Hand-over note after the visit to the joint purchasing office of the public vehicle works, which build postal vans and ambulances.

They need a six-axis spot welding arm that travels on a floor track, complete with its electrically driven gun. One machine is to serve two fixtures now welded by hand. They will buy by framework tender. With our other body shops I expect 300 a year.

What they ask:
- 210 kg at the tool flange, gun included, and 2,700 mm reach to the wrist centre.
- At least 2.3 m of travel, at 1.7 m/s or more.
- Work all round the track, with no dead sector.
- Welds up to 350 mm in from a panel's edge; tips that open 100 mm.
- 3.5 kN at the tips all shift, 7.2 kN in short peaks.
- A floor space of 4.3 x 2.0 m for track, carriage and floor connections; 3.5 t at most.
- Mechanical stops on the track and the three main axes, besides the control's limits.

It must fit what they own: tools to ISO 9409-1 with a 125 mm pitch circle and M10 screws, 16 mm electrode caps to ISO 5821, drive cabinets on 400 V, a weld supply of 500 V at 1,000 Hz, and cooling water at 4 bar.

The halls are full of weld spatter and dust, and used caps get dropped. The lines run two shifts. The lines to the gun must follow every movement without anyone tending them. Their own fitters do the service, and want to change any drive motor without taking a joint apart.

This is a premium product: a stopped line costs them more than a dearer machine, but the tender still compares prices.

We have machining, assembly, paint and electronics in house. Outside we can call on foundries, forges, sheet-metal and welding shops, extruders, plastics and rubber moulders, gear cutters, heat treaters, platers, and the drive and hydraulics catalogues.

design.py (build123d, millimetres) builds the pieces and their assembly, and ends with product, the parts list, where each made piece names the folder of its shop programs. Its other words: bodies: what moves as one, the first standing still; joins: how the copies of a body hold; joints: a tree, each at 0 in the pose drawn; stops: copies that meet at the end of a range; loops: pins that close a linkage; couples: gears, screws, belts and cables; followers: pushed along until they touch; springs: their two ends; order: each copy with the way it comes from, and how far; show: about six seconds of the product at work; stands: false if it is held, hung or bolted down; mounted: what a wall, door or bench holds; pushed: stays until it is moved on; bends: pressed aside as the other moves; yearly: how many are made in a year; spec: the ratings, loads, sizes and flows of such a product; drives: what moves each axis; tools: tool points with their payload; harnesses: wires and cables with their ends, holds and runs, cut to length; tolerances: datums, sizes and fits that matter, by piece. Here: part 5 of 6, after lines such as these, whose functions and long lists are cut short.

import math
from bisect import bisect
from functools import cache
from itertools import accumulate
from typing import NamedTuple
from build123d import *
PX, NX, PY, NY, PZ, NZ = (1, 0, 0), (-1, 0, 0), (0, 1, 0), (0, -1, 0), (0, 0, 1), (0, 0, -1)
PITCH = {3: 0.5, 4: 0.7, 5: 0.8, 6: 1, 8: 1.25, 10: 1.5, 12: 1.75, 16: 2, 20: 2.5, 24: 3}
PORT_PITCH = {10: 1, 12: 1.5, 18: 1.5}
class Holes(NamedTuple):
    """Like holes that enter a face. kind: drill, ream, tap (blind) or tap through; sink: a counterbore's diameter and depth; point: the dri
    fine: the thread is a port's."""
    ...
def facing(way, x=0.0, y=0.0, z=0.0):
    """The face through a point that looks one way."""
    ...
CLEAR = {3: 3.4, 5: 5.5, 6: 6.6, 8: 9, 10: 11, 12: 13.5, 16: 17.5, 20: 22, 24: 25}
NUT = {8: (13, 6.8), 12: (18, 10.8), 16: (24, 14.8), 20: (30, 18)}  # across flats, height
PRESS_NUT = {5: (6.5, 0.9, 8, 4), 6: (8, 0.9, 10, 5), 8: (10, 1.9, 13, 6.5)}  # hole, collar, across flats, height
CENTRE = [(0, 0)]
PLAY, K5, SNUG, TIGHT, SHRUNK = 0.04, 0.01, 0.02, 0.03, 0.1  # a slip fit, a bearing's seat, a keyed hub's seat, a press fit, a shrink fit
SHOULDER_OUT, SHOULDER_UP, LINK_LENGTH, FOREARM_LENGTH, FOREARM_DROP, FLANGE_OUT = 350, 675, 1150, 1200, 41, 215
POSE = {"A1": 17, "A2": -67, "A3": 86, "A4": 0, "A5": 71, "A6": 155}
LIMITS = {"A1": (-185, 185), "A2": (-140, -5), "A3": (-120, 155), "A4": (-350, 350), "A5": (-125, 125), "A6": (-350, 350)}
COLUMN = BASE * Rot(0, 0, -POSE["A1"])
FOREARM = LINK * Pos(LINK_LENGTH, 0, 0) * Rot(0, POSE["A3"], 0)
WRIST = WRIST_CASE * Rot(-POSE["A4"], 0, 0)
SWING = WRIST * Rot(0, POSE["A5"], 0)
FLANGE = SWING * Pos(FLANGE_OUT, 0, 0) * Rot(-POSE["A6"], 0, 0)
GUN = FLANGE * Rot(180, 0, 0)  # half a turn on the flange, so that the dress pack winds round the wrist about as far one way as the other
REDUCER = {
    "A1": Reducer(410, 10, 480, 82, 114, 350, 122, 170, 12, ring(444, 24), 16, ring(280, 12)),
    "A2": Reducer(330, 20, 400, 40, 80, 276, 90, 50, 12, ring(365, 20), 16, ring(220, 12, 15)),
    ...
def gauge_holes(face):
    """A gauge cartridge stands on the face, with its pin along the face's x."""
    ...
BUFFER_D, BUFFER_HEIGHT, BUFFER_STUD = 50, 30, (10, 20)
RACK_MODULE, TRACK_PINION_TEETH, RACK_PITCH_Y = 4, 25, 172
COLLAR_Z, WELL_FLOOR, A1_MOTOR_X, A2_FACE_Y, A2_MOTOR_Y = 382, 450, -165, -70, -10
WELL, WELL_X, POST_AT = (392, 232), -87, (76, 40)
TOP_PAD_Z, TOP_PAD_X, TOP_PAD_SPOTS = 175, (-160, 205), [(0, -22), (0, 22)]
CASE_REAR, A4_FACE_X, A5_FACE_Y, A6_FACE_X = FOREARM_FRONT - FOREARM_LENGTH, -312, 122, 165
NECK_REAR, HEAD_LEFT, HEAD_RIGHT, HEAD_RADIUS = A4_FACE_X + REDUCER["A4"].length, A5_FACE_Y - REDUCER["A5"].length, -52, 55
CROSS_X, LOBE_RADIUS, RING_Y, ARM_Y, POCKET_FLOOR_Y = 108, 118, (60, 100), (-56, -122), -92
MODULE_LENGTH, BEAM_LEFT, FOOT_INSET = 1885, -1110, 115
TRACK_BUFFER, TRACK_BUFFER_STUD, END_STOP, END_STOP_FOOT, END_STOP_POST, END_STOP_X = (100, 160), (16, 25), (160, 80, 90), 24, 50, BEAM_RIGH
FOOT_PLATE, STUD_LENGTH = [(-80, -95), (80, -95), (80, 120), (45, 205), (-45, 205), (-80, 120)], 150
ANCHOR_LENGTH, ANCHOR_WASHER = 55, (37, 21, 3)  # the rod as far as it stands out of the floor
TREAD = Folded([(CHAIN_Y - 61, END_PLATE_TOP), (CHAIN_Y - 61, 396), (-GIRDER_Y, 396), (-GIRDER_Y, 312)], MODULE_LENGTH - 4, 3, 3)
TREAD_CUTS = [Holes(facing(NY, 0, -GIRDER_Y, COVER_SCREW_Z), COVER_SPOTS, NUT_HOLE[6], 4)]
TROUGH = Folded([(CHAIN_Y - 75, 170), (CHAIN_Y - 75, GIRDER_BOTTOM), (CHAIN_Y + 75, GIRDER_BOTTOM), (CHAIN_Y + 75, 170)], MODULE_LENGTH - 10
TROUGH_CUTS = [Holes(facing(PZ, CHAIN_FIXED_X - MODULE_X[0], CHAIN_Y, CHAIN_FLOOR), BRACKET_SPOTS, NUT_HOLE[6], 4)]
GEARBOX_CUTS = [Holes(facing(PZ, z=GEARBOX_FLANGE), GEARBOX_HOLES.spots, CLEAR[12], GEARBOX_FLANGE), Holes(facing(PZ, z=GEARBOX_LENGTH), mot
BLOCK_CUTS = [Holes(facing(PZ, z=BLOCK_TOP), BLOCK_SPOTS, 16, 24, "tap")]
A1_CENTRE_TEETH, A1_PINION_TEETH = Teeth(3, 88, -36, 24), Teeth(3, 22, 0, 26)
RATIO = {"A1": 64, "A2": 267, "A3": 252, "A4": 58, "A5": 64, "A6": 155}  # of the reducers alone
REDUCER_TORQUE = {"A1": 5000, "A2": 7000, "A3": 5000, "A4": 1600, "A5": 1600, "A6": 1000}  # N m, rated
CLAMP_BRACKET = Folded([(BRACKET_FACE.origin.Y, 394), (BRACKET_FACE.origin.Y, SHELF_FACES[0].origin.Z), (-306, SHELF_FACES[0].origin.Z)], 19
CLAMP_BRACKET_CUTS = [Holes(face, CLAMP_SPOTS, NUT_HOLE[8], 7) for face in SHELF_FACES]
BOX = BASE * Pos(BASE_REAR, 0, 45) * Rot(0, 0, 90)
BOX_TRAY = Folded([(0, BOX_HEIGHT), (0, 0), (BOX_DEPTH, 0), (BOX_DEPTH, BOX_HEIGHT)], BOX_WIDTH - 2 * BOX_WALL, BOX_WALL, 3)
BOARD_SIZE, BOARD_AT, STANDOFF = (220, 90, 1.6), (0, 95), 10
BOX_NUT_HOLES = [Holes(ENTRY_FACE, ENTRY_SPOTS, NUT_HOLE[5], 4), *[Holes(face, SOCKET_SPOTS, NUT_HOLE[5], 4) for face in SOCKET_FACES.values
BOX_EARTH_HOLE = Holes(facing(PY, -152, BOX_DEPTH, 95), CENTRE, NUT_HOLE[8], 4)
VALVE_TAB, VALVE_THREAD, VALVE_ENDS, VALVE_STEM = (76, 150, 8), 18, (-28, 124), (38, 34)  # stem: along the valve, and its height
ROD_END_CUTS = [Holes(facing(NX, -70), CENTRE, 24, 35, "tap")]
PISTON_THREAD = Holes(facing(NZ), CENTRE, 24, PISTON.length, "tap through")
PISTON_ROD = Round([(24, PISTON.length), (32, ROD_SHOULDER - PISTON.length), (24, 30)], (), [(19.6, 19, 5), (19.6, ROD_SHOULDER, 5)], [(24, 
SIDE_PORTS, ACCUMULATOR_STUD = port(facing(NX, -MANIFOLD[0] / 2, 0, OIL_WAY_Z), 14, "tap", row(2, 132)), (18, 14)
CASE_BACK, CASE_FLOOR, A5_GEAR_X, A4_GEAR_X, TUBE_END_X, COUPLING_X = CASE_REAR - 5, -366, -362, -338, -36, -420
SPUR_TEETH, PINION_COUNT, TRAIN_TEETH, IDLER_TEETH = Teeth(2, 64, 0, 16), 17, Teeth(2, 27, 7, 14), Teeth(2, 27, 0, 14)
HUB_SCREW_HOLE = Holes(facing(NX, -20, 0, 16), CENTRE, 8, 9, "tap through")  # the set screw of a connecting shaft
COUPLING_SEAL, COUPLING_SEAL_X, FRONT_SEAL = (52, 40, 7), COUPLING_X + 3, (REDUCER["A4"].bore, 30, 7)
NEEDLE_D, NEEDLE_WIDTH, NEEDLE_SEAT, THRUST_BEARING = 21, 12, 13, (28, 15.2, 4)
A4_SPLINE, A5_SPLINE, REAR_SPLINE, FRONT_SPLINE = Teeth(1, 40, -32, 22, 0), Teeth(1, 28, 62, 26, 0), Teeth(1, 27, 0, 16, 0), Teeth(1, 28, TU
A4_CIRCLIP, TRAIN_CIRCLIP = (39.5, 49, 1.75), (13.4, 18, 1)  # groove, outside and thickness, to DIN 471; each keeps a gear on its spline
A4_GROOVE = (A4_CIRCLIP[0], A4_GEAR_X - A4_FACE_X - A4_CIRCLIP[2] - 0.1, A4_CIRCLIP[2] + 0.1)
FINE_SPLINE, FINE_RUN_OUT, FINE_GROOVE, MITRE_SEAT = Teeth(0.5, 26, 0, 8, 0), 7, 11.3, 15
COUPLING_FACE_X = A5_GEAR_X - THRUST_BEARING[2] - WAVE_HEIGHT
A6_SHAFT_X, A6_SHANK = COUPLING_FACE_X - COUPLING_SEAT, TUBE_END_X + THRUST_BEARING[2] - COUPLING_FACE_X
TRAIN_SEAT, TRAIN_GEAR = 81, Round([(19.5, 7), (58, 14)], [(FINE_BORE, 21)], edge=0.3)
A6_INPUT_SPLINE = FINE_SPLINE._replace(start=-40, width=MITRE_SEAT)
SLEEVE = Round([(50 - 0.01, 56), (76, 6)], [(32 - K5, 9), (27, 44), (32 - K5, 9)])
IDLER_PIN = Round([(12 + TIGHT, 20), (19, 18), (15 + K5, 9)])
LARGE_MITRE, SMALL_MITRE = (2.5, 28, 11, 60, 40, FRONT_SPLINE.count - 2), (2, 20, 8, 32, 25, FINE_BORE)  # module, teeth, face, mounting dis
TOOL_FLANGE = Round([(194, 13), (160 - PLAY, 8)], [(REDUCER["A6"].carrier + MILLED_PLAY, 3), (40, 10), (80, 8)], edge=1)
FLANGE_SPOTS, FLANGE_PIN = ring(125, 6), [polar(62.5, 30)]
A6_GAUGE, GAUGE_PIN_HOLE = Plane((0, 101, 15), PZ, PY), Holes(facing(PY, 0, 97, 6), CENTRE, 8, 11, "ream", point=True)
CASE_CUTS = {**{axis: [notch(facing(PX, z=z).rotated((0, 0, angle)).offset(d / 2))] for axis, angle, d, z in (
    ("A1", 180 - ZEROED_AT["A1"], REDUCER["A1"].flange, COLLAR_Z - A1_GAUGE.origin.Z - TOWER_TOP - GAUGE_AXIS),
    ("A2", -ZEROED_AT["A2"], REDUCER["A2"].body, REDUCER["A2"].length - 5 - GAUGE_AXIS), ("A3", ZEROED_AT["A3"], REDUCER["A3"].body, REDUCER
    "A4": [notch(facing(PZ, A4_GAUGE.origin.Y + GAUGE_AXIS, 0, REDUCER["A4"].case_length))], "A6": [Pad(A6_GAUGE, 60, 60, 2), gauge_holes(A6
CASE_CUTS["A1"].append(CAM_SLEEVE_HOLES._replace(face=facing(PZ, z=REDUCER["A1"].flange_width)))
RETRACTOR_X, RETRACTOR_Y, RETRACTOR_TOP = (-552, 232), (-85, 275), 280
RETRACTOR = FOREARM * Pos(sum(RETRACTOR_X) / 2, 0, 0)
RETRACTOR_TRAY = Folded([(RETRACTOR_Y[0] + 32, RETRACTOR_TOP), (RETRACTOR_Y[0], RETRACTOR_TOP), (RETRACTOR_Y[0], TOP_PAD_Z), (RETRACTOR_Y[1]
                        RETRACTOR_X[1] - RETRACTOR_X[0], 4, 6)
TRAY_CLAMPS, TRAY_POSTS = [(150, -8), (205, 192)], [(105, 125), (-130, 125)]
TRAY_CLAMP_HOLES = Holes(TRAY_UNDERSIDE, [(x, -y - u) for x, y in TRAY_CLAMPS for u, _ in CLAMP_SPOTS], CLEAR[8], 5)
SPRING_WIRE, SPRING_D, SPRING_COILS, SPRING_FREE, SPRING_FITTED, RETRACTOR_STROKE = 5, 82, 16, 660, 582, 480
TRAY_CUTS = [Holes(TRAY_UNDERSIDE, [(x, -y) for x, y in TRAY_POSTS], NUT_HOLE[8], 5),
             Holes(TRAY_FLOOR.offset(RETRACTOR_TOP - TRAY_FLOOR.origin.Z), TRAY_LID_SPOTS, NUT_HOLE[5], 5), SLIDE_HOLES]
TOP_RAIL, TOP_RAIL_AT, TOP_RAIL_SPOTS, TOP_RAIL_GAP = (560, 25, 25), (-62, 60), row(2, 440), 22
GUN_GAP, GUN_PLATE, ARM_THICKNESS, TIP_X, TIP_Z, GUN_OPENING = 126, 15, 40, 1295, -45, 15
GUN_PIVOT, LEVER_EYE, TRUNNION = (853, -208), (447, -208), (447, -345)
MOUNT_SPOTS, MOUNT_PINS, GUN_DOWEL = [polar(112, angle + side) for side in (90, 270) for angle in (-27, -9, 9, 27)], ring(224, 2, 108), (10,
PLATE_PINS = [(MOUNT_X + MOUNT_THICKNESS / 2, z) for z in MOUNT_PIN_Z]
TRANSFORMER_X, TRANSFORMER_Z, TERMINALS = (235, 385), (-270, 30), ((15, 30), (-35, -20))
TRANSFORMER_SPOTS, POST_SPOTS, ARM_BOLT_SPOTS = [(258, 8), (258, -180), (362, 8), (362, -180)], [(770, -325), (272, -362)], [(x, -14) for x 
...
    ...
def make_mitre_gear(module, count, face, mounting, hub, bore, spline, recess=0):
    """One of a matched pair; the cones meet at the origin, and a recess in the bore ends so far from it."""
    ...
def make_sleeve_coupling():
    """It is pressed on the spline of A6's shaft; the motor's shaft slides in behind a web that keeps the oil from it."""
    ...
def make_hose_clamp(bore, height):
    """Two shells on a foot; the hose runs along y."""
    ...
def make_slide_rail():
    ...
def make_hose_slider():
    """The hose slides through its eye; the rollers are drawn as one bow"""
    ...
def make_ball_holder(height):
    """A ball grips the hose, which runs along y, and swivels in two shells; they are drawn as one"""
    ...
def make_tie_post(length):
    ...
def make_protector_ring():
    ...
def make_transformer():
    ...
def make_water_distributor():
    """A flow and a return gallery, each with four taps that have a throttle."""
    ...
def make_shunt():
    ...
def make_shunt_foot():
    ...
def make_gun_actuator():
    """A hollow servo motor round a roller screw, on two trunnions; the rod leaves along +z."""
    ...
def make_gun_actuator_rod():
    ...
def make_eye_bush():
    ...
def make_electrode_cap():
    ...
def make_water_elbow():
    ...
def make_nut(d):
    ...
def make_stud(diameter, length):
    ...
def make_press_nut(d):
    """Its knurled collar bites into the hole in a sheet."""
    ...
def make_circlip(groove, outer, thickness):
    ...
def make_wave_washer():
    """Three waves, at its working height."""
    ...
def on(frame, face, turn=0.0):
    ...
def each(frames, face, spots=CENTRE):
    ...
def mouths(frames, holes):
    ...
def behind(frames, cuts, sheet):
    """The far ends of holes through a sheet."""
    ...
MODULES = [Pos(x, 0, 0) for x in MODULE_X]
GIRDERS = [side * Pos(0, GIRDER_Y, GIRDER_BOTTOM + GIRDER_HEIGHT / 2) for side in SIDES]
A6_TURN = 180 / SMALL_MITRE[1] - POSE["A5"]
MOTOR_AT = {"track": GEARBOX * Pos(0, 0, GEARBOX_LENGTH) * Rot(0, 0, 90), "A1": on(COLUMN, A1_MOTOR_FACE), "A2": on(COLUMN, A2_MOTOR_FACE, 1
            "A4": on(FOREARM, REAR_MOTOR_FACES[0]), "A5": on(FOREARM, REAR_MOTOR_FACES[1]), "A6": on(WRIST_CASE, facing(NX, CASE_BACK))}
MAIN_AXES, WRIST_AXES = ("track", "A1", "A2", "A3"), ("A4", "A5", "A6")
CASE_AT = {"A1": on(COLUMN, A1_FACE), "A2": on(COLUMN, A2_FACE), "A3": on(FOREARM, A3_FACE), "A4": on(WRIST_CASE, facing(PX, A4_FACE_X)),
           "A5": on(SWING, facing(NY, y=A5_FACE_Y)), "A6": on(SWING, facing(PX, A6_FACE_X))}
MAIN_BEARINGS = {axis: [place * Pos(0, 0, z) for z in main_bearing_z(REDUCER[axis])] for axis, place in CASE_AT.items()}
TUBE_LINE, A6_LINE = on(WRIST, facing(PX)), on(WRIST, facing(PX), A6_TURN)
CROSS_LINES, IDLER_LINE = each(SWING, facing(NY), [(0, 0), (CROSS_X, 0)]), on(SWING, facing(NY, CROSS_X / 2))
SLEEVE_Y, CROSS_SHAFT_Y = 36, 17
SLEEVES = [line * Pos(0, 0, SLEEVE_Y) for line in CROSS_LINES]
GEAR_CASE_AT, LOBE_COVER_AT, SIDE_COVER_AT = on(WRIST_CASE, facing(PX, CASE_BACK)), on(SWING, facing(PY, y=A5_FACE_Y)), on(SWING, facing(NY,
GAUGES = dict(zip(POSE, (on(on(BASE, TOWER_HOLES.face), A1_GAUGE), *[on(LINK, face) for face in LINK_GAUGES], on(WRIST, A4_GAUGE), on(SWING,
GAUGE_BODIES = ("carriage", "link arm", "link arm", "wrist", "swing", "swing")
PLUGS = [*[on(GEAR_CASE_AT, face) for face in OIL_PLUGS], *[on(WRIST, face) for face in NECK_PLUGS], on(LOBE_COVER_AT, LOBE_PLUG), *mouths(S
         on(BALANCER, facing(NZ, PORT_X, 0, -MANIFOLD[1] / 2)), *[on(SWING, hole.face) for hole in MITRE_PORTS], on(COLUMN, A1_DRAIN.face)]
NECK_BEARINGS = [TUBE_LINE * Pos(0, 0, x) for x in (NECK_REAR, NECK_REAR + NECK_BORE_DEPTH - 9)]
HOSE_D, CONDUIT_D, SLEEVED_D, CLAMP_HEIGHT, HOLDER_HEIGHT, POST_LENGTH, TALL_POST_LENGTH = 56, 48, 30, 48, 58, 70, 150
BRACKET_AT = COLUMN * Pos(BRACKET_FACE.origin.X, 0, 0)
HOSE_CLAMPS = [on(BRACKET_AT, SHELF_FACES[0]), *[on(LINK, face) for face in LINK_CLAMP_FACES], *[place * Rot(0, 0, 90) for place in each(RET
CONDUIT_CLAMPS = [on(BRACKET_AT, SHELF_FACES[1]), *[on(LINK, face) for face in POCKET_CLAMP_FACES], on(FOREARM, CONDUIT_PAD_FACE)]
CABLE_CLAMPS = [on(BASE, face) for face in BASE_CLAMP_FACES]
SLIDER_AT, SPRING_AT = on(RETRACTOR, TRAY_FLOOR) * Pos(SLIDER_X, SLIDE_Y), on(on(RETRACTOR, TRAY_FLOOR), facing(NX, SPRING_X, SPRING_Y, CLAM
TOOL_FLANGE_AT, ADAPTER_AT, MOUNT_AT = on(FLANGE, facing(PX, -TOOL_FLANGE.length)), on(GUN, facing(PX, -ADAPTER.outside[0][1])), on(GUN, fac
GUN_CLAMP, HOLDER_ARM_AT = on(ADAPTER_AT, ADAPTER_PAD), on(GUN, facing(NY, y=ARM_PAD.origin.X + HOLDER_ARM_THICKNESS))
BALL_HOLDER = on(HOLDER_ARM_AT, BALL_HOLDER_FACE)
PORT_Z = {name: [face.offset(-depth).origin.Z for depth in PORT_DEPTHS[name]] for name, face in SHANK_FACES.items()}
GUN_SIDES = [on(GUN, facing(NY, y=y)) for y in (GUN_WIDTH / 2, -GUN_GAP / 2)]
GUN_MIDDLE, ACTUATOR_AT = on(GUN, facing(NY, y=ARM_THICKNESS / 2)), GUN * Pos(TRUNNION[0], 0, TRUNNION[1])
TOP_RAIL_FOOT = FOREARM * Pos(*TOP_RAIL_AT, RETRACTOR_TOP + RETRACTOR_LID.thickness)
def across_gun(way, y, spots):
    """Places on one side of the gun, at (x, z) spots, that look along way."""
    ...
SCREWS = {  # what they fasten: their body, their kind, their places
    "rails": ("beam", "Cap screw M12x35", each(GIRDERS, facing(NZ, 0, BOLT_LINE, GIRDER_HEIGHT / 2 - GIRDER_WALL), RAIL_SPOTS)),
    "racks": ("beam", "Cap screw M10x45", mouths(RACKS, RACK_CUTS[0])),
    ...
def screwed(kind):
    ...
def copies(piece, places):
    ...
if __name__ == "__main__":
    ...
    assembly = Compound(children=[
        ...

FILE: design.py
        TUBE_LINE * Pos(0, 0, A5_GEAR_X) * make_a5_gear(),  # A5 gear-1
        CASE_AT["A4"] * make_reducer_case(REDUCER["A4"], CASE_CUTS["A4"]),  # A4 reducer case-1
        TUBE_LINE * Pos(0, 0, A4_FACE_X) * make_reducer_carrier(REDUCER["A4"]),  # A4 reducer carrier-1
        *copies(make_main_bearing(REDUCER["A4"]), MAIN_BEARINGS["A4"]),  # A4 main bearing
        CASE_AT["A4"] * make_wrist_input(REDUCER["A4"], -10, A4_SPLINE.start, 55, A4_SPLINE, 32, [A4_GROOVE]),  # A4 reducer input-1
        on(TUBE_LINE, facing(NZ, z=NECK_REAR - 2)) * tube(*FRONT_SEAL),  # Front seal-1
        CASE_AT["A4"] * make_protector_ring(),  # Protector ring-1
        WRIST * make_wrist_body(),  # Wrist body-1
        TUBE_LINE * Pos(0, 0, A5_GEAR_X) * make_a5_tube(),  # A5 tube-1
        *copies(tube(38, 30, 9), NECK_BEARINGS),  # Bearing 6906 inner ring
        *copies(tube(47, 38.1, 9), NECK_BEARINGS),  # Bearing 6906 outer ring
        NECK_BEARINGS[1] * tube(35, 30.2, 50, 9),  # Distance sleeve-1
        A6_LINE * Pos(0, 0, A6_SHAFT_X) * make_a6_shaft(),  # A6 shaft-1
        A6_LINE * Pos(0, 0, COUPLING_X) * make_sleeve_coupling(),  # Sleeve coupling-1
        TUBE_LINE * Pos(0, 0, TUBE_END_X - NEEDLE_SEAT) * tube(NEEDLE_D, 15 + PLAY, NEEDLE_WIDTH),  # Needle bearing-1
        TUBE_LINE * Pos(0, 0, A5_GEAR_X + 1) * tube(NEEDLE_D, 15, 3),  # Tube seal-1
        *copies(tube(*THRUST_BEARING), [on(TUBE_LINE, facing(way, z=x)) for way, x in ((PZ, TUBE_END_X), (NZ, A5_GEAR_X))]),  # Thrust bearing
        A6_LINE * Pos(0, 0, COUPLING_FACE_X) * make_wave_washer(),  # Wave washer-1
        *copies(make_mitre_gear(*LARGE_MITRE, FRONT_SPLINE, -TUBE_END_X), [on(WRIST, facing(NX)), on(WRIST, facing(PY), 180 / LARGE_MITRE[1])]),  # A5 bevel gear
        *copies(make_mitre_gear(*SMALL_MITRE, FINE_SPLINE), [on(WRIST, facing(NX), -A6_TURN), *CROSS_LINES, on(SWING, facing(PX, CROSS_X), 180 / SMALL_MITRE[1])]),  # A6 bevel gear
        SWING * make_swing_housing(),  # Swing housing-1
        CASE_AT["A5"] * make_reducer_case(REDUCER["A5"]),  # A5 reducer case-1
        on(WRIST, facing(NY, y=A5_FACE_Y)) * make_reducer_carrier(REDUCER["A5"]),  # A5 reducer carrier-1
        *copies(make_main_bearing(REDUCER["A5"]), MAIN_BEARINGS["A5"]),  # A5 main bearing
        on(WRIST, facing(NY, y=A5_FACE_Y), -180 / LARGE_MITRE[1]) * make_wrist_input(REDUCER["A5"], A5_SPLINE.start, 88, -7, A5_SPLINE),  # A5 reducer input-1
        LOBE_COVER_AT * make_lobe_cover(),  # Lobe cover-1
        CROSS_LINES[0] * Pos(0, 0, -HEAD_RIGHT - 14) * tube(57, 50, 12),  # Bearing 6910 inner ring-1
        CROSS_LINES[0] * Pos(0, 0, -HEAD_RIGHT - 14) * tube(72, 57.1, 12),  # Bearing 6910 outer ring-1
        *copies(make_bearing_sleeve(), SLEEVES),  # Bearing sleeve
        *copies(make_cross_shaft(), each(CROSS_LINES, facing(PZ, z=CROSS_SHAFT_Y))),  # Cross shaft
        *copies(make_train_gear(), each(SLEEVES, facing(PZ, z=SLEEVE.length))),  # Train gear
        *copies(make_circlip(*TRAIN_CIRCLIP), each(SLEEVES, facing(PZ, z=SLEEVE.length + TRAIN_GEAR.length + 0.05))),  # Circlip 14
        IDLER_LINE * Pos(0, 0, -POCKET_FLOOR_Y - IDLER_PIN.outside[0][1]) * make_idler_pin(),  # Idler pin-1
        IDLER_LINE * Pos(0, 0, SLEEVE_Y + SLEEVE.length + TRAIN_TEETH.start) * make_idler_gear(),  # Idler gear-1
        SIDE_COVER_AT * make_side_cover(),  # Side cover-1
        CASE_AT["A6"] * make_reducer_case(REDUCER["A6"], CASE_CUTS["A6"]),  # A6 reducer case-1
        on(FLANGE, facing(PX, A6_FACE_X - FLANGE_OUT)) * make_reducer_carrier(REDUCER["A6"]),  # A6 reducer carrier-1
        *copies(make_main_bearing(REDUCER["A6"]), MAIN_BEARINGS["A6"]),  # A6 main bearing
        on(CASE_AT["A6"], Plane.XY, 180 / SMALL_MITRE[1]) * make_wrist_input(REDUCER["A6"], A6_INPUT_SPLINE.start + MITRE_SEAT, A6_INPUT_SPLINE.start, 20, A6_INPUT_SPLINE),  # A6 reducer input-1
        TOOL_FLANGE_AT * make_tool_flange(),  # Tool flange-1
        TOOL_FLANGE_AT * Pos(*FLANGE_PIN[0], TOOL_FLANGE.length - 11) * make_stud(10, 20),  # Flange dowel-1
        on(TOOL_FLANGE_AT, GAUGE_PIN_HOLE.face.offset(-GAUGE_PIN_HOLE.depth)) * make_stud(8, 24),  # Gauge pin-1
        RETRACTOR * make_retractor_tray(),  # Retractor tray-1
        FOREARM * Pos(0, sum(RETRACTOR_Y) / 2, 0) * Rot(0, 0, -90) * make_retractor_lid(),  # Retractor lid-1

        *copies(tube(18, CLEAR[8], TOP_RAIL_GAP), each(TOP_RAIL_FOOT, Plane.XY, TOP_RAIL_SPOTS)),  # Rail spacer
        TOP_RAIL_FOOT * Pos(0, 0, TOP_RAIL_GAP) * make_top_rail(),  # Top rail-1
        *copies(make_hose_clamp(HOSE_D, CLAMP_HEIGHT), [*HOSE_CLAMPS[:-1], GUN_CLAMP]),  # Hose clamp
        HOSE_CLAMPS[-1] * make_hose_clamp(HOSE_D + 10, CLAMP_HEIGHT),  # Hose guide-1
        SLIDER_AT * Pos(RETRACTOR_STROKE / 2, 0) * make_slide_rail(),  # Slide rail-1
        SLIDER_AT * make_hose_slider(),  # Hose slider-1
        SPRING_AT * make_retractor_spring(),  # Retractor spring-1
        *copies(make_nut(8), mouths(RETRACTOR, TRAY_CLAMP_HOLES)),  # Nut M8
        *copies(make_press_nut(5), behind(BOX, BOX_NUT_HOLES, BOX_TRAY) + behind(RETRACTOR, TRAY_CUTS[1:], RETRACTOR_TRAY)),  # Press nut M5
        *copies(make_press_nut(6), behind(MODULES, TREAD_CUTS, TREAD) + behind(MODULES[0], TROUGH_CUTS, TROUGH)),  # Press nut M6
        *copies(make_press_nut(8), behind(BOX, [BOX_EARTH_HOLE], BOX_TRAY) + behind(BRACKET_AT, CLAMP_BRACKET_CUTS, CLAMP_BRACKET) + behind(RETRACTOR, TRAY_CUTS[:1], RETRACTOR_TRAY)),  # Press nut M8
        HOLDER_ARM_AT * make_holder_arm(),  # Holder arm-1
        BALL_HOLDER * make_ball_holder(HOLDER_HEIGHT),  # Hose holder-1
        *copies(make_hose_clamp(CONDUIT_D, CLAMP_HEIGHT), CONDUIT_CLAMPS),  # Conduit clamp
        *copies(make_hose_clamp(SLEEVED_D, CLAMP_HEIGHT), CABLE_CLAMPS),  # Cable clamp
        *copies(make_tie_post(POST_LENGTH), each(FOREARM, facing(NZ, z=TOP_PAD_Z), [(x, -y) for x, y in TRAY_POSTS])),  # Tie post
        COLUMN * Pos(*POST_AT, WELL_FLOOR) * make_tie_post(TALL_POST_LENGTH),  # Tall tie post-1
        ADAPTER_AT * make_gun_adapter(),  # Gun adapter-1
        MOUNT_AT * make_gun_mount(),  # Gun mount-1
        *copies(make_gun_side_plate(), GUN_SIDES),  # Gun side plate
        *copies(make_frame_post(), across_gun(PY, -GUN_GAP / 2, POST_SPOTS)),  # Frame post
        GUN * make_transformer(),  # Transformer-1
        GUN * make_water_distributor(),  # Water distributor-1
        GUN_MIDDLE * make_fixed_arm(),  # Fixed arm-1
        *copies(make_insulating_bush(), across_gun(PY, -GUN_GAP / 2, ARM_BOLT_SPOTS) + across_gun(NY, GUN_GAP / 2, ARM_BOLT_SPOTS)),  # Insulating bush
        *copies(make_nut(12), across_gun(NY, -GUN_WIDTH / 2, ARM_BOLT_SPOTS) + across_gun(PY, ARM_THICKNESS / 2 + LAP_WASHER[2], sum(LAP_BOLTS.values(), []))),  # Nut M12
        GUN_MIDDLE * make_fixed_holder(),  # Fixed holder-1
        *copies(tube(*LAP_WASHER), [place for spots in LAP_BOLTS.values() for way in (NY, PY) for place in across_gun(way, way[1] * ARM_THICKNESS / 2, spots)]),  # Washer M12
        *copies(make_stud(*LAP_DOWEL), across_gun(PY, -ARM_THICKNESS / 2, sum(LAP_PINS.values(), []))),  # Lap dowel
        *copies(make_stud(*GUN_DOWEL), each(MOUNT_AT, facing(PZ, z=-GUN_DOWEL[1] / 2), MOUNT_PINS) + across_gun(NY, GUN_WIDTH / 2, PLATE_PINS) + across_gun(PY, -GUN_WIDTH / 2, PLATE_PINS)),  # Gun dowel
        *copies(make_eye_bush(), across_gun(NY, ARM_THICKNESS / 2, [LEVER_EYE]) + across_gun(PY, -ARM_THICKNESS / 2, [LEVER_EYE])),  # Eye bush
        GUN * Pos(0, 0, TRANSFORMER_Z[1]) * make_bus_bar(),  # Bus bar-1
        GUN * make_shunt(),  # Shunt-1
        GUN * make_shunt_foot(),  # Shunt foot-1
        GUN_MIDDLE * make_gun_lever(),  # Gun lever-1
        GUN_MIDDLE * Pos(*GUN_PIVOT) * tube(32, 25 + PLAY, ARM_THICKNESS),  # Lever bush-1
        *copies(make_pivot_spacer(), across_gun(PY, -GUN_GAP / 2, [GUN_PIVOT]) + across_gun(NY, GUN_GAP / 2, [GUN_PIVOT])),  # Pivot spacer
        GUN_SIDES[0] * Pos(*GUN_PIVOT, -GUN_PIN.outside[0][1]) * make_gun_pin(),  # Gun pin-1
        GUN_SIDES[0] * Pos(*GUN_PIVOT, GUN_WIDTH + 0.05) * make_circlip(23.9, 31, 1.2),  # Circlip 25-1
        GUN_MIDDLE * make_electrode_holder(),  # Electrode holder-1
        on(GUN, facing(NZ, TIP_X, 0, TIP_Z + CAP_LENGTH - CAP_SEAT + SHANK["fixed"].length)) * make_fixed_shank(),  # Fixed shank-1
        on(GUN, facing(PZ, TIP_X, 0, TIP_Z - CAP_LENGTH + CAP_SEAT - SHANK["moving"].length)) * make_moving_shank(),  # Moving shank-1
        *copies(make_electrode_cap(), [on(GUN, facing(way, TIP_X, 0, TIP_Z - way[2] * CAP_LENGTH)) for way in (NZ, PZ)]),  # Electrode cap
        *copies(make_water_elbow(), [on(GUN, facing(way, TIP_X, way[1] * ARM_THICKNESS / 2, z)) for ports in PORT_Z.values() for way, z in zip((PY, NY), ports)]),  # Water elbow
        on(GUN, SHANK_FACES["fixed"]) * make_water_tube("fixed"),  # Short water tube-1
        on(GUN, SHANK_FACES["moving"]) * make_water_tube("moving"),  # Long water tube-1
        ACTUATOR_AT * make_gun_actuator(),  # Gun actuator-1
        GUN * Pos(LEVER_EYE[0], 0, LEVER_EYE[1]) * make_gun_actuator_rod(),  # Gun actuator rod-1
        on(GUN, facing(PY, LEVER_EYE[0], -32, LEVER_EYE[1])) * make_stud(20 + SNUG, 64),  # Clevis pin-1
        *screwed("Button screw M5x12"),  # Button screw M5x12
        *screwed("Button screw M6x12"),  # Button screw M6x12
        *screwed("Button screw M6x16"),  # Button screw M6x16
        *screwed("Button screw M8x16"),  # Button screw M8x16
        *screwed("Button screw M8x40"),  # Button screw M8x40
        *screwed("Cap screw M3x6"),  # Cap screw M3x6
        *screwed("Cap screw M5x16"),  # Cap screw M5x16
        *screwed("Cap screw M6x20"),  # Cap screw M6x20
        *screwed("Cap screw M8x16"),  # Cap screw M8x16
        *screwed("Cap screw M8x20"),  # Cap screw M8x20
        *screwed("Cap screw M8x25"),  # Cap screw M8x25
        *screwed("Cap screw M8x35"),  # Cap screw M8x35
        *screwed("Cap screw M8x50"),  # Cap screw M8x50
        *screwed("Cap screw M8x180"),  # Cap screw M8x180
        *screwed("Cap screw M10x20"),  # Cap screw M10x20
        *screwed("Cap screw M10x25"),  # Cap screw M10x25
        *screwed("Cap screw M10x30"),  # Cap screw M10x30
        *screwed("Cap screw M10x35"),  # Cap screw M10x35
        *screwed("Cap screw M10x40"),  # Cap screw M10x40
        *screwed("Cap screw M10x45"),  # Cap screw M10x45
        *screwed("Cap screw M10x50"),  # Cap screw M10x50
        *screwed("Cap screw M10x55"),  # Cap screw M10x55
        *screwed("Cap screw M12x30"),  # Cap screw M12x30
        *screwed("Cap screw M12x35"),  # Cap screw M12x35
        *screwed("Cap screw M12x60"),  # Cap screw M12x60
        *screwed("Cap screw M12x100"),  # Cap screw M12x100
        *screwed("Cap screw M12x130"),  # Cap screw M12x130
        *screwed("Cap screw M12x170"),  # Cap screw M12x170
        *screwed("Cap screw M16x45"),  # Cap screw M16x45
        *screwed("Cap screw M16x50"),  # Cap screw M16x50
        *screwed("Cap screw M16x60"),  # Cap screw M16x60
        *screwed("Cap screw M16x80"),  # Cap screw M16x80
        *screwed("Hexagon bolt M24x70"),  # Hexagon bolt M24x70
    ])


# The product

ORANGE, DARK, BLACK, BRIGHT = "#e8640f paint", "#33312f paint", "#1b1b1d paint", "aluminium"


def n(piece, *numbers):
    """Copies by their numbers; the first if none is given."""
    return [f"{piece}-{k}" for k in numbers or (1,)]


def first(*pieces):
    return [f"{piece}-1" for piece in pieces]


def upto(piece, count):
    return n(piece, *range(1, count + 1))


def screws(what):
    kind, before = SCREWS[what][1], list(SCREWS)[:list(SCREWS).index(what)]
    start = sum(len(SCREWS[other][2]) for other in before if SCREWS[other][1] == kind)
    return n(kind, *range(start + 1, start + 1 + len(SCREWS[what][2])))


def point(frame, *at):
    return [round(v, 3) for v in (frame * Pos(*at)).position]


def toward(frame, way):
    return [round(v, 6) for v in (frame * Pos(*way)).position - frame.position]


def female(cuts):
    return [{"male": False, "d": cut.d, "pitch": cut.pitch, "from": list(cut.face.from_local_coords(spot)), "to": list(cut.face.offset(-cut.depth).from_local_coords(spot))} for cut in cuts for spot in cut.spots]


def male(d, length, pitches=PITCH):
    return [{"male": True, "d": d, "pitch": pitches[d], "from": [0, 0, 0], "to": [0, 0, -length]}]


def cut_on(shape):
    return [{"male": True, "d": d, "pitch": PITCH[d], "from": [0, 0, z0], "to": [0, 0, z1]} for d, z0, z1 in shape.threads]


def made(material, finish, *names, **more):
    return {name: {"folder": name.lower().replace(" ", "_"), "material": material, "finish": finish, **more} for name in names}


def bought(what, finish, grams, material="steel", **more):
    return {"bought": what, "finish": finish, "material": material, "grams": grams, **more}


def motor_pieces(size, what, grams):
    parts = (("motor", BLACK), ("rotor", "steel"), ("motor bearing", "steel"), ("brake", "blackened steel"), ("resolver", "copper"))
    return {f"{size} motor seal": bought(what, "black rubber", 12, "rubber NBR"), **{f"{size} {part}": bought(what, finish, mass) for (part, finish), mass in zip(parts, grams)}}


def reducer_pieces(axis, grams, finish=ORANGE):
    what = f"{axis} cycloidal reducer {RATIO[axis]}:1, {REDUCER_TORQUE[axis]} N m, sealed, with two angular-contact main bearings"
    return {f"{axis} reducer case": bought(what, finish, grams[0], threads=female([gauge_holes(A6_GAUGE)] if axis == "A6" else [])),
            f"{axis} reducer carrier": bought(what, "blackened steel", grams[1], threads=female([carrier_holes(REDUCER[axis])])),
            f"{axis} main bearing": bought(what, "steel", grams[2]), f"{axis} reducer input": bought(what, "steel", grams[3])}


def ring_pieces(name, what, grams, inner=0.35):
    return {f"{name} {side} ring": bought(what, "steel", grams * share) for side, share in (("inner", inner), ("outer", 1 - inner))}


def rings(name, *numbers):
    return n(f"{name} inner ring", *numbers) + n(f"{name} outer ring", *numbers)


def stator(axis):
    size, k = ("Main", MAIN_AXES.index(axis) + 1) if axis in MAIN_AXES else ("Wrist", WRIST_AXES.index(axis) + 1)
    return ["A6 motor-1" if axis == "A6" else f"{size} motor-{k}", f"{size} brake-{k}", f"{size} resolver-{k}", f"{size} motor seal-{k}", *n(f"{size} motor bearing", 2 * k - 1, 2 * k)]


def rotor(axis):
    return stator(axis)[1].replace("brake", "rotor")


def case(axis):
    return [f"{axis} reducer case-1", *upto(f"{axis} main bearing", 2)]


def reducer(axis):
    return case(axis) + first(f"{axis} reducer carrier", f"{axis} reducer input")


def put(names, frame=None, way=PZ, travel=100):
    names = [names] if isinstance(names, str) else names
    return {"put": names} if frame is None else {"put": names, "from": toward(frame, way), "travel": travel}


def drive_in(what, part=slice(None), *beside):
    """A step for each way that a set of screws is driven; beside: the moves that bring them in from the side."""
    ways, travel = {}, int(SCREWS[what][1].rpartition("x")[2]) + 5
    for name, place in list(zip(screws(what), SCREWS[what][2]))[part]:
        ways.setdefault(tuple(toward(place, PZ)), []).append(name)
    return [{"put": names, **({"path": [[v * travel for v in way], *beside]} if beside else {"from": list(way), "travel": travel})} for way, names in ways.items()]


def fit_motor(axis, travel=100):
    return [put([*stator(axis), rotor(axis)], MOTOR_AT[axis], PZ, travel)]


def fit_gauge(axis, way=NX):
    cartridge_name, place = n("Gauge cartridge", list(GAUGES).index(axis) + 1), GAUGES[axis]
    return [put(cartridge_name, place, way, 60), *drive_in(f"{axis} gauge")]


def plugs(*numbers):
    return [put(n("Screw plug", k), PLUGS[k - 1], PZ, 20) for k in numbers]


def group(name, *steps):
    return {"group": name, "steps": list(steps)}


def hinge(name, parent, frame, way, moves=None, **more):
    return {"name": name, "type": "hinge", "on": parent, "moves": moves or name, "at": point(frame), "axis": toward(frame, way), **more}


def arm_axis(name, parent, moves, frame, way):
    """A wrist axis reaches its ends only as the retractor pays out the dress pack."""
    paid_out = {"after": {"retractor": RETRACTOR_STROKE}} if name in WRIST_AXES else {}
    return hinge(name, parent, frame, way, moves, range=[limit - POSE[name] for limit in LIMITS[name]], **paid_out)


def geared(follows, drive, ratio, follower, driver, **more):
    return {"follows": follows, "drive": drive, "ratio": ratio, "between": [follower, driver], **more}


def servo(axis, gearing, speed, efficiency=0.85, **more):
    rated, peak = (24, 70) if axis in MAIN_AXES else (8, 22)  # N m of the motor
    borne = 2.5 * REDUCER_TORQUE.get(axis, math.inf)  # what the reducer takes in starts and stops
    return {"joint": axis, "by": [stator(axis)[0], rotor(axis)], "rated": round(rated * gearing * efficiency), "peak": round(min(peak * gearing * efficiency, borne)), "speed": speed, "brake": True, **more}


def joined(how, *pairs):
    return [[a, b, how] for a, b in pairs]


def girder(k):
    place = GIRDERS[k - 1]
    return group(f"girder {k}", put(n("Girder", k)), put(upto("Girder rib", 4 * k)[-4:], place, PY), *[put(n("Rack ledge", (k + 1) // 2), place, NY)] * (k % 2), put(n("Girder back", k), place, NY))


def beam_module(k):
    far, near = 2 * k + 1, 2 * k + 2
    return [girder(far), girder(near), group(f"module {k + 1}", put(f"@girder {far}"), put(n("End plate", far), FLOOR, NX), put(n("End plate", near), FLOOR, PX), put(f"@girder {near}", FLOOR, NY, 150),
                                             put(n("Cross tie", far, near), FLOOR, NZ))]


def cartridge(k):
    line = CROSS_LINES[k - 1]
    return group(f"cartridge {k}", put(n("Bearing sleeve", k)), put(rings("Bearing 6002", 2 * k - 1), line, NZ, 20), put(rings("Bearing 6002", 2 * k), line, PZ, 20), put(n("Cross shaft", k), line, NZ),
                 put(n("A6 bevel gear", k + 1), line, NZ, 30))


def lap_joint(name, holder):
    k = list(LAP_AT).index(name)
    washers = upto("Washer M12", 6 * k + 6)[-6:]
    return [put(n("Lap dowel", 2 * k + 1, 2 * k + 2), GUN, (NY, PY)[k]), put(holder, GUN, (NY, PY)[k]), put(washers[:3], GUN, NY), *drive_in(f"{name} holder"),
            put(washers[3:], GUN, PY), put(upto("Nut M12", 3 * k + 7)[-3:], GUN, PY)]


def with_nuts(sheet, frame, *ways):
    """A sheet, and the nuts that are pressed into it: one way for each of its sets. They come in along the sheet."""
    return [put(sheet), *[{"put": [nut], "path": [toward(frame, Vector(way) * 15), toward(frame, (MODULE_LENGTH, 0, 0))]} for nuts, way in zip(SHEET_NUTS[sheet], ways) for nut in nuts]]


FLOOR = Pos(0, 0, 0)
SHEET_NUTS = {"Connector box-1": [upto("Press nut M5", 4), upto("Press nut M5", 12)[4:] + first("Press nut M8")], "Retractor tray-1": [upto("Press nut M5", 18)[12:], n("Press nut M8", 6, 7), n("Press nut M5", 19, 20, 21)],
              "Tread cover-1": [upto("Press nut M6", 4)], "Tread cover-2": [upto("Press nut M6", 8)[4:]], "Chain trough-1": [n("Press nut M6", 9, 10)], "Clamp bracket-1": [n("Press nut M8", 2, 3, 4, 5)]}
A1_STAGE, WRIST_STAGE, TRACK_PINION_RADIUS = A1_CENTRE_TEETH.count / A1_PINION_TEETH.count, SPUR_TEETH.count / PINION_COUNT, RACK_MODULE * TRACK_PINION_TEETH / 2
GEARBOX_NAME, ACTUATOR_NAME = "planetary gearbox 140, 10:1, low backlash", "servo actuator with roller screw, brake and resolver, 600 V, 8 kN, 150 stroke"
CHAIN_NAME, CLAMP = "energy chain 100 x 50, bend radius 113, 30 links, with end brackets and strain relief", {"finish": "black plastic", "material": "PA6-GF30"}
SLIDE_NAME = "hose slide: rail 24 x 6 x 608 with end stops, and carriage with a bow of rollers, radius 100, for corrugated hose 42"

PIECES = {
    **made("structural steel S355", DARK, "Girder", "Girder back", "Girder rib", "Cross tie", "End plate", "Foot plate", "Stop plate", "Tower cover"),
    **made("structural steel S355", "bright steel", "Rack ledge", "Deck plate"),
    **made("structural steel S355", BLACK, "End stop"),
    **made("steel C45", "bright steel", "Rail", "Rack"),
    **made("alloy steel 42CrMo4", "blackened steel", "Stop cam"),
    **made("galvanised steel DX51D", "zinc steel", "Chain trough"),
    **made("stainless steel 304", "bright steel", "Rack cover"),
    **made("steel DC01", "#dcc29c paint", "Tread cover"),
    **made("steel DC01", BLACK, "Connector box", "Box side", "Connector box lid"),
    **made("foam", "black rubber", "Box gasket"),
    **made("mild steel S235", BLACK, "Chain driver", "Clamp bracket", "Box rim", "Valve tab"),
    **made("ductile iron", ORANGE, "Carriage", "Column", "Link arm", "Wrist body"),
    **made("ductile iron", DARK, "Base"),
    **made("aluminium A356", ORANGE, "Forearm", "Swing housing", "Side cover", "Lobe cover"),
    **made("aluminium 6061-T6", ORANGE, "Gear case"),
    **made("alloy steel 42CrMo4", "steel", "Track pinion", "A1 pinion", "A4 pinion shaft", "A5 pinion shaft", "A4 gear", "A5 gear", "Train gear", "Idler gear",
           "A5 tube", "Cross shaft", "Idler pin", "Pivot pin", "Gun pin", "Tool flange", "Bearing sleeve"),
    **made("bearing steel 100Cr6", "steel", "A6 shaft"),
    **made("structural steel S355", "steel", "Cable tube"),
    **made("structural steel S355", BLACK, "Rear eye", "Cylinder bottom", "Cylinder barrel", "Manifold"),
    **made("cast iron", BLACK, "Gland"),
    **made("cast iron", "steel", "Piston", threads=female([PISTON_THREAD])),
    **made("alloy steel 42CrMo4", "chrome", "Piston rod", threads=cut_on(PISTON_ROD)),
    **made("FR4", "green", "Resolver board"),
    **made("spring steel", "steel", "Retractor spring"),
    **made("aluminium 5052-H32", BLACK, "Retractor tray", "Retractor lid"),
    **made("aluminium 6061-T6", BLACK, "Top rail", "Gun adapter", "Holder arm"),
    **made("aluminium 6061-T6", BRIGHT, "Gun mount", "Gun side plate", "Frame post"),
    **made("aluminium 7075-T6", "nickel", "Gun lever", "Fixed arm"),
    **made("phenolic laminate", "#7a4a26 plastic", "Insulating bush", "Pivot spacer"),
    **made("copper", "copper", "Bus bar"),
    **made("copper", "copper", "Electrode holder", threads=female(HOLDER_CUTS[:1])),
    **made("copper", "copper", "Fixed holder", threads=female(FIXED_HOLDER_CUTS[:1])),
    **made("copper", "copper", "Fixed shank", threads=cut_on(SHANK["fixed"])),
    **made("copper", "copper", "Moving shank", threads=cut_on(SHANK["moving"])),
    **motor_pieces("Main", "AC servo motor 400 V 5.5 kW, 24 N m at 18 A, 70 at peak, up to 5000 rpm, with shaft seal, 24 V holding brake and resolver", (15500, 6500, 250, 3000, 300)),
    **motor_pieces("Wrist", "AC servo motor 400 V 2.5 kW, 8 N m at 7.3 A, 22 at peak, up to 6000 rpm, with shaft seal, 24 V holding brake and resolver", (5800, 2300, 130, 1000, 200)),
    **reducer_pieces("A1", (46000, 54000, 700, 8500)), **reducer_pieces("A2", (28000, 40000, 550, 1800)), **reducer_pieces("A3", (15000, 22000, 450, 3000)),
    **reducer_pieces("A4", (6500, 9500, 350, 500)), **reducer_pieces("A5", (5000, 9000, 340, 900)), **reducer_pieces("A6", (2800, 5500, 300, 300), "blackened steel"),
    "Gearbox": bought(GEARBOX_NAME, BLACK, 11500, threads=female(GEARBOX_CUTS[1:])), "Gearbox output": bought(GEARBOX_NAME, "steel", 3500), "Gearbox input": bought(GEARBOX_NAME, "steel", 1000),
    # The rollers turn on their own bearings; they are drawn as one with the block
    "Roller block": bought("roller block with three track rollers on eccentric studs, and wipers, for a 40 mm flat rail, 45 kN", "blackened steel", 17000, threads=female(BLOCK_CUTS)),
    "Levelling stud": {"bought": f"ROD M20x{STUD_LENGTH}"},
    "Levelling element": bought("levelling element 80 x 45 to 60 with ball seat, for M20, 200 kN", "blackened steel", 1650),
    "Beam dowel": bought("hardened dowel pin 12 x 24", "steel", 21), "Gearbox washer": bought("hardened washer 10.5 x 22 x 4", "blackened steel", 9),
    "Set screw M12x25": {"bought": "ISO4026 M12x25"}, "Set screw M8x8": {"bought": "ISO4026 M8x8"},
    "Rack oiler": bought("single-point oiler 30 ml with brush, M12", "grey plastic", 95, "PA6-GF30", threads=male(12, 14)),
    "Gauge cartridge": bought("gauge cartridge with sprung pin and cap, on a foot for two M5", "steel", 38), "Gauge pin": {"bought": "ISO2338 8x24"},
    "Track gauge cartridge": bought("screw-in gauge cartridge M12, sprung pin, with cap", "steel", 65, threads=male(12, 24)),
    "Floor anchor": {"bought": f"ROD M20x{ANCHOR_LENGTH}"}, "Anchor washer": {"bought": "ISO7089 M20"},
    "Track buffer": bought("elastomer profile buffer 100 x 160, 4 kJ, stud M16", "black rubber", 1100, "TPU", threads=male(*TRACK_BUFFER_STUD)),
    "Axis buffer": bought("polyurethane stop buffer 50 x 30, stud M10", "#d9d2bd plastic", 110, "rubber", threads=male(*BUFFER_STUD)),
    # The chain is one piece whose bend rolls along; it is drawn as two stiff runs, one on the beam and one on the carriage
    "Chain lower run": bought(CHAIN_NAME, grams=2150, **CLAMP), "Chain upper run": bought(CHAIN_NAME, grams=750, **CLAMP), "Chain bracket": bought(CHAIN_NAME, grams=180, **CLAMP),
    "Supply box": bought("floor terminal box 440 x 280 x 420 with bulkhead sockets, IP54", BLACK, 12000),
    "Twin clamp": bought("twin cable clamp 36 and 32", grams=160, **CLAMP),
    "Hose clamp": bought("clamp for corrugated hose 42", grams=180, **CLAMP),
    "Hose guide": bought("sliding holder for corrugated hose 42", grams=190, **CLAMP),
    "Slide rail": bought(SLIDE_NAME, BRIGHT, 200, "aluminium"), "Hose slider": bought(SLIDE_NAME, grams=420, **CLAMP),
    "Hose holder": bought("ball-joint holder for corrugated hose 42", grams=560, **CLAMP),
    "Conduit clamp": bought("clamp for corrugated hose 36", grams=160, **CLAMP), "Cable clamp": bought("cable clamp with rubber liner, 28 to 32", grams=120, **CLAMP),
    "Protector ring": bought("protector ring clip for a 236 mm wrist", "black plastic", 800, "TPU"),
    "Coupler holder": bought("flange 98 with gasket and two M23 feed-through couplers", BLACK, 150, "aluminium"),
    "Tie post": bought("hexagon spacer M8 x 70, male", "zinc steel", 85, threads=male(8, 12)), "Tall tie post": bought("hexagon spacer M8 x 150, male", "zinc steel", 175, threads=male(8, 12)),
    "Power socket": bought("heavy-duty feed-through socket, modular inserts, 1000 V", "grey paint", 280, "aluminium"),
    "Signal sockets": bought("flange with two M23 feed-through sockets", "nickel", 180, "brass"),
    "Water bulkhead": bought("flange with two push-in bulkhead fittings 12 mm", "nickel", 170, "brass"),
    "Water valve": bought("ball valve with lever and strainer, 16 bar, bulkhead thread M18 x 1.5, push-in ends 12 mm", "nickel", 540, "brass", threads=male(VALVE_THREAD, VALVE_TAB[2], PORT_PITCH)),
    "Entry frame": bought("split cable entry frame 262 x 66 with gasket and three slit multiple grommets, IP54", grams=260, **CLAMP),
    "Standoff": bought("hexagon standoff M3 x 10, male and female", "brass", 2, "brass", threads=male(3, 5) + female([Holes(facing(PZ, z=STANDOFF), CENTRE, 3, 7)])),
    "Stop block": bought("block buffer 100 x 113 x 106, polyurethane bonded between two hardened steel plates, 2.3 kJ, 120 kN", "#d9d2bd plastic", 2300),
    "Base dowel": bought("locating pin 20 g6 x 60, round", "steel", 143), "Base diamond pin": bought("locating pin 20 g6 x 60, diamond head", "steel", 103),
    "Flange dowel": {"bought": "ISO2338 10x20"}, "Clevis pin": bought("hardened dowel pin 20 x 64", "steel", 158),
    "A1 lip seal": bought("rotary shaft seal 130 x 160 x 12", "black rubber", 110, "rubber NBR"),
    "Input seal": bought("rotary shaft seal 50 x 68 x 8", "black rubber", 24, "rubber NBR"), "A6 motor seal": bought("rotary shaft seal 40 x 52 x 7, FKM", "black rubber", 13, "rubber FKM"),
    "Front seal": bought("rotary shaft seal 30 x 44 x 7", "black rubber", 11, "rubber NBR"),
    "Rod seal": bought("rod seal 32 x 42 x 8", "black rubber", 5, "rubber NBR"), "O-ring": {"bought": "ORING 52.2x3.55"}, "Piston O-ring": {"bought": "ORING 19.6x2.65"},
    "Piston seal": bought("piston seal 55 x 44 x 4.2, polyurethane slide ring on a rubber energiser, 400 bar", "black rubber", 4, "rubber NBR"),
    "Guide band": bought("guide band 9.5 x 1.5 of filled PTFE, cut from the roll", "grey plastic", 5, "PTFE", flexible=True),
    "Test coupling": bought("filling and test coupling M12 x 1.5 with sealing ring, check valve and cap, 630 bar", "zinc steel", 70, threads=male(12, 10, PORT_PITCH)),
    **ring_pieces("Eye bearing", "spherical plain bearing 40 x 62, wide inner ring", 450),
    "Rod end": bought("hydraulic rod end 40, female M24", BLACK, 1100, threads=female(ROD_END_CUTS)), "Rod end ball": bought("hydraulic rod end 40, female M24", "steel", 280),
    "Accumulator": bought("diaphragm accumulator 0.9 litre, 330 bar, nitrogen at 140 bar, stud M18 x 1.5 with sealing ring", BLACK, 4200, threads=male(*ACCUMULATOR_STUD, PORT_PITCH)),
    "Pressure gauge": bought("pressure gauge 63, 400 bar, back entry M12 x 1.5", "chrome", 190, threads=male(12, 12, PORT_PITCH)),
    "Screw plug": bought("screw plug M12 x 1.5 with sealing collar, magnetic, 400 bar", "zinc steel", 16, threads=male(12, 12, PORT_PITCH)),
    "Breather plug": bought("filler and breather plug M12 x 1.5", "brass", 25, "brass", threads=male(12, 10, PORT_PITCH)),
    "Vent filter": bought("sintered bronze vent filter M5", "brass", 14, "brass", threads=male(5, 5)),
    "Connecting shaft": bought("tubular line shaft with keyed hubs 24 and 15, tapped for a set screw", "steel", 1700, threads=female([HUB_SCREW_HOLE])), "Sleeve coupling": bought("sleeve coupling, keyed bore 24 and splined bore 14 x 0.5, outside hardened and ground for a seal", "steel", 380),
    "Bearing 6002 inner ring": {"bought": "BEARING 6002"}, "Bearing 6002 outer ring": {"bought": "BEARING 6002"},
    **ring_pieces("Bearing 6906", "ball bearing 6906-2RS, 30 x 47 x 9", 50), **ring_pieces("Bearing 6910", "ball bearing 6910-2RS, 50 x 72 x 12", 130),
    **ring_pieces("Bearing NJ202", "cylindrical roller bearing NJ 202, 15 x 35 x 11, 12.5 kN", 49, 0.23),
    "Thrust bearing": bought("needle thrust bearing AXK 1528 with two washers, 15 x 28 x 4", "steel", 10),
    "Pinion seal": bought("rotary shaft seal 15 x 35 x 7", "black rubber", 9, "rubber NBR"), "Tube seal": bought("rotary shaft seal G 15 x 21 x 3", "black rubber", 1.3, "rubber NBR"),
    "Distance sleeve": bought("ground distance sleeve 30 x 35 x 50", "steel", 95), "Needle bearing": bought("needle bearing HK1512, 15 x 21 x 12", "steel", 11),
    "A5 bevel gear": bought("ground mitre gear, module 2.5, 28 teeth, hardened, splined bore", "steel", 300), "A6 bevel gear": bought("ground mitre gear, module 2, 20 teeth, hardened, splined bore", "steel", 70),
    "Key 5": bought("parallel key DIN 6885 5 x 5 x 20", "steel", 3.7),
    "Wave washer": bought("wave spring washer 15 x 22 x 0.25, for 15 mm shaft, 35 N", "bright steel", 0.39, "spring steel", flexible=True),
    "Cam sleeve": bought("slotted spring pin ISO 13337 20 x 24", "blackened steel", 21, "spring steel"),
    "Circlip 14": bought("shaft circlip DIN 471 14 x 1", "blackened steel", 0.8, "spring steel", flexible=True),
    "Circlip 15": bought("shaft circlip DIN 471 15 x 1", "blackened steel", 1, "spring steel", flexible=True),
    "Circlip 25": bought("shaft circlip DIN 471 25 x 1.2", "blackened steel", 2, "spring steel", flexible=True),
    "Circlip 40": bought("shaft circlip DIN 471 40 x 1.75", "blackened steel", 6, "spring steel", flexible=True),
    "Circlip 42": bought("shaft circlip DIN 471 42 x 1.75", "blackened steel", 7, "spring steel", flexible=True),
    "Rail spacer": bought("spacer sleeve 18 x 9 x 22", BLACK, 11, "aluminium"),
    "Transformer": bought("weld transformer with rectifier, 500 V 1000 Hz, 90 kVA, water-cooled", "#3b3a44 paint", 27000, threads=female(TRANSFORMER_CUTS)),
    "Water distributor": bought("cooling water distributor, flow and return, eight push-in taps with throttles", "brass", 3400, "brass", threads=female(DISTRIBUTOR_CUTS)),
    # Leaves and foot are one piece that bends; the foot is drawn apart, on the lever
    "Shunt": bought("laminated copper shunt 40 x 12 with pressed ends", "copper", 1000, "copper", flexible=True),
    "Shunt foot": bought("laminated copper shunt 40 x 12 with pressed ends", "copper", 200, "copper"),
    "Lever bush": bought("insulating glass-fibre bush 25 x 32 x 40, PTFE-lined", "black plastic", 24, "PA6-GF30"), "Eye bush": bought("flanged polymer bush 20 x 23 x 21", "black plastic", 4, "PA6-GF30"),
    "Washer M12": {"bought": "ISO7089 M12"}, "Lap dowel": {"bought": "ISO2338 12x40"}, "Gun dowel": {"bought": "ISO2338 10x30"},
    "Electrode cap": bought("electrode cap ISO 5821 F 16 x 20", "copper", 21, "copper"),
    "Short water tube": bought("electrode water tube 5 x 0.5, 51 long", "brass", 3, "brass"), "Long water tube": bought("electrode water tube 5 x 0.5, 166 long", "brass", 11, "brass"),
    "Water elbow": bought("push-in elbow M10 x 1, 8 mm hose", "brass", 30, "brass", threads=male(10, 8, PORT_PITCH)),
    "Gun actuator": bought(ACTUATOR_NAME, BLACK, 10500), "Gun actuator rod": bought(ACTUATOR_NAME, "chrome", 1700),
    **{f"Press nut M{d}": bought(f"knurled press-in nut M{d}", "zinc steel", round(d ** 3 / 95, 1), threads=female([Holes(facing(PZ, z=height), CENTRE, d, height + collar)])) for d, (_, collar, _, height) in PRESS_NUT.items()},
    **{f"Nut M{d}": {"bought": f"ISO4032 M{d}"} for d in NUT},
    **{kind: {"bought": {"C": "ISO4762 ", "B": "ISO7380 ", "H": "ISO4017 "}[kind[0]] + kind.split()[-1]} for _, kind, _ in SCREWS.values()},
}
PIECES["A6 motor"] = PIECES["Wrist motor"]  # the same motor, with its sockets at the rear

BODIES = {
    "beam": first("Girder"),

    "carriage": [*first("Carriage", "Deck plate", "Chain driver", "Twin clamp", "Gearbox", "Set screw M12x25", "Rack oiler", "Track gauge cartridge", "Base", "Tower cover", "Connector box", "Box rim", "Box gasket", "Connector box lid", "Entry frame", "Signal sockets", "Water bulkhead", "Resolver board", "A1 reducer carrier", "A1 lip seal"),
                 "Chain bracket-2", "Chain upper run-1", "Twin clamp-4", *upto("Cable clamp", 3), *upto("Track buffer", 2), *upto("Roller block", 4), *upto("Gearbox washer", 4), *stator("track"), *first("Base dowel", "Base diamond pin"), *upto("Power socket", 3), *upto("Standoff", 6), *upto("Box side", 2),
                 "Valve tab-1", *upto("Water valve", 2)],
    "track pinion": first("Gearbox output", "Track pinion"),
    "track rotor": [rotor("track"), "Gearbox input-1"],
    "A1 stop": first("Stop block"),
    "column": [*first("Column", "Stop cam", "Clamp bracket", "Cable tube", "Input seal", "Pivot pin", "Eye bearing inner ring"), *case("A1"), *case("A2"), *stator("A1"), *stator("A2"), *n("Axis buffer", 1, 2), "Hose clamp-1", "Conduit clamp-1", "Tall tie post-1",
               *upto("Cam sleeve", 4), "Screw plug-11", "Breather plug-1"],
    "A1 centre gear": first("A1 reducer input"),
    "A1 rotor": [rotor("A1"), "A1 pinion-1", "Set screw M8x8-1"],
    "A2 rotor": [rotor("A2"), "A2 reducer input-1"],
    "link arm": [*first("Link arm", "A2 reducer carrier", "A3 reducer carrier", "Rod end ball", "Circlip 40"), "Pivot pin-2", *n("Hose clamp", 2, 3), *n("Conduit clamp", 2, 3)],
    "balance cylinder": [*first("Rear eye", "Eye bearing outer ring", "Cylinder bottom", "Cylinder barrel", "Manifold", "Gland", "Rod seal", "O-ring", "Pressure gauge", "Vent filter"), "Screw plug-8", *upto("Accumulator", 2), *upto("Test coupling", 2)],
    "balance rod": first("Piston", "Piston rod", "Piston O-ring", "Piston seal", "Guide band", "Rod end"),
    "forearm": [*first("Forearm", "Gear case", "A6 motor seal", "Protector ring", "Retractor tray", "Retractor lid", "Top rail", "Hose guide", "Slide rail", "Retractor spring", "Coupler holder"), *case("A3"), *case("A4"), *[part for axis in ("A3", *WRIST_AXES) for part in stator(axis)],
                "Input seal-2", *upto("Screw plug", 2), *upto("Pinion seal", 2), "Hose clamp-4", "Conduit clamp-4", *n("Axis buffer", 3, 4), *upto("Bearing NJ202 outer ring", 4), *upto("Rail spacer", 2), *upto("Tie post", 2), *upto("Nut M8", 4)],
    "A3 rotor": [rotor("A3"), "A3 reducer input-1"],
    "retractor": first("Hose slider"),
    "A4 rotor": [rotor("A4"), "Set screw M8x8-2", *first("Connecting shaft", "A4 pinion shaft", "Circlip 15", "Key 5"), *n("Bearing NJ202 inner ring", 1, 2)],
    "A5 rotor": [rotor("A5"), "Set screw M8x8-3", "Connecting shaft-2", "A5 pinion shaft-1", "Circlip 15-2", "Key 5-2", *n("Bearing NJ202 inner ring", 3, 4)],
    "A6 rotor": [rotor("A6"), *first("Sleeve coupling", "A6 shaft", "Wave washer", "A6 bevel gear")],
    "A4 input": first("A4 reducer input", "A4 gear", "Circlip 42"),
    "wrist": [*first("Wrist body", "A4 reducer carrier", "A5 reducer carrier", "Bearing 6910 outer ring", "Front seal"), *upto("Bearing 6906 outer ring", 2), *n("Screw plug", 3, 4)],
    "A5 tube": [*first("A5 tube", "A5 gear", "A5 bevel gear", "Needle bearing", "Tube seal", "Distance sleeve"), *upto("Thrust bearing", 2), *upto("Bearing 6906 inner ring", 2)],
    "A5 input": ["A5 reducer input-1", "A5 bevel gear-2"],
    "swing": [*first("Swing housing", "Lobe cover", "Side cover", "Idler pin", "Bearing 6910 inner ring"), *case("A5"), *case("A6"), *upto("Bearing sleeve", 2), *upto("Bearing 6002 outer ring", 4), "Bearing 6002 inner ring-5",
              *n("Screw plug", 5, 6, 7, 9, 10), *n("Set screw M12x25", 2, 3)],
    "rear cross shaft": ["Cross shaft-1", "A6 bevel gear-2", "Train gear-1", "Circlip 14-1", *n("Bearing 6002 inner ring", 1, 2)],
    "idler": ["Idler gear-1", "Bearing 6002 outer ring-5"],
    "front cross shaft": ["Cross shaft-2", "A6 bevel gear-3", "Train gear-2", "Circlip 14-2", *n("Bearing 6002 inner ring", 3, 4)],
    "A6 input": ["A6 reducer input-1", "A6 bevel gear-4"],
    "gun": ["Hose clamp-5", *first("Tool flange", "A6 reducer carrier", "Flange dowel", "Gauge pin", "Gun adapter", "Holder arm", "Hose holder", "Water distributor", "Gun mount", "Transformer", "Fixed arm", "Bus bar", "Shunt", "Gun pin", "Circlip 25", "Fixed shank", "Electrode cap", "Short water tube"),
            *upto("Gun side plate", 2), *upto("Frame post", 2), *upto("Insulating bush", 8), *upto("Nut M12", 7), *upto("Pivot spacer", 2), *n("Water elbow", 1, 2),
            "Fixed holder-1", *upto("Washer M12", 6), *upto("Lap dowel", 2), *upto("Gun dowel", 6)],
    "lever": [*first("Gun lever", "Shunt foot", "Lever bush", "Electrode holder", "Moving shank", "Long water tube"), "Electrode cap-2", *n("Water elbow", 3, 4),
              *n("Nut M12", 8, 9, 10), *upto("Washer M12", 12)[6:], *n("Lap dowel", 3, 4), *upto("Eye bush", 2)],
    "gun actuator": first("Gun actuator"),
    "gun rod": first("Gun actuator rod", "Clevis pin"),
}
for fastening, (carried_by, _, _) in SCREWS.items():
    BODIES[carried_by] += screws(fastening)
for cartridge_name, carried_by in zip(upto("Gauge cartridge", len(GAUGES)), GAUGE_BODIES):
    BODIES[carried_by].append(cartridge_name)
for members in BODIES.values():
    members += [nut for sheet in members for nuts in SHEET_NUTS.get(sheet, []) for nut in nuts]

BEARING_SEATS = n("Bearing sleeve", 1, 1, 2, 2) + ["Idler gear-1"]
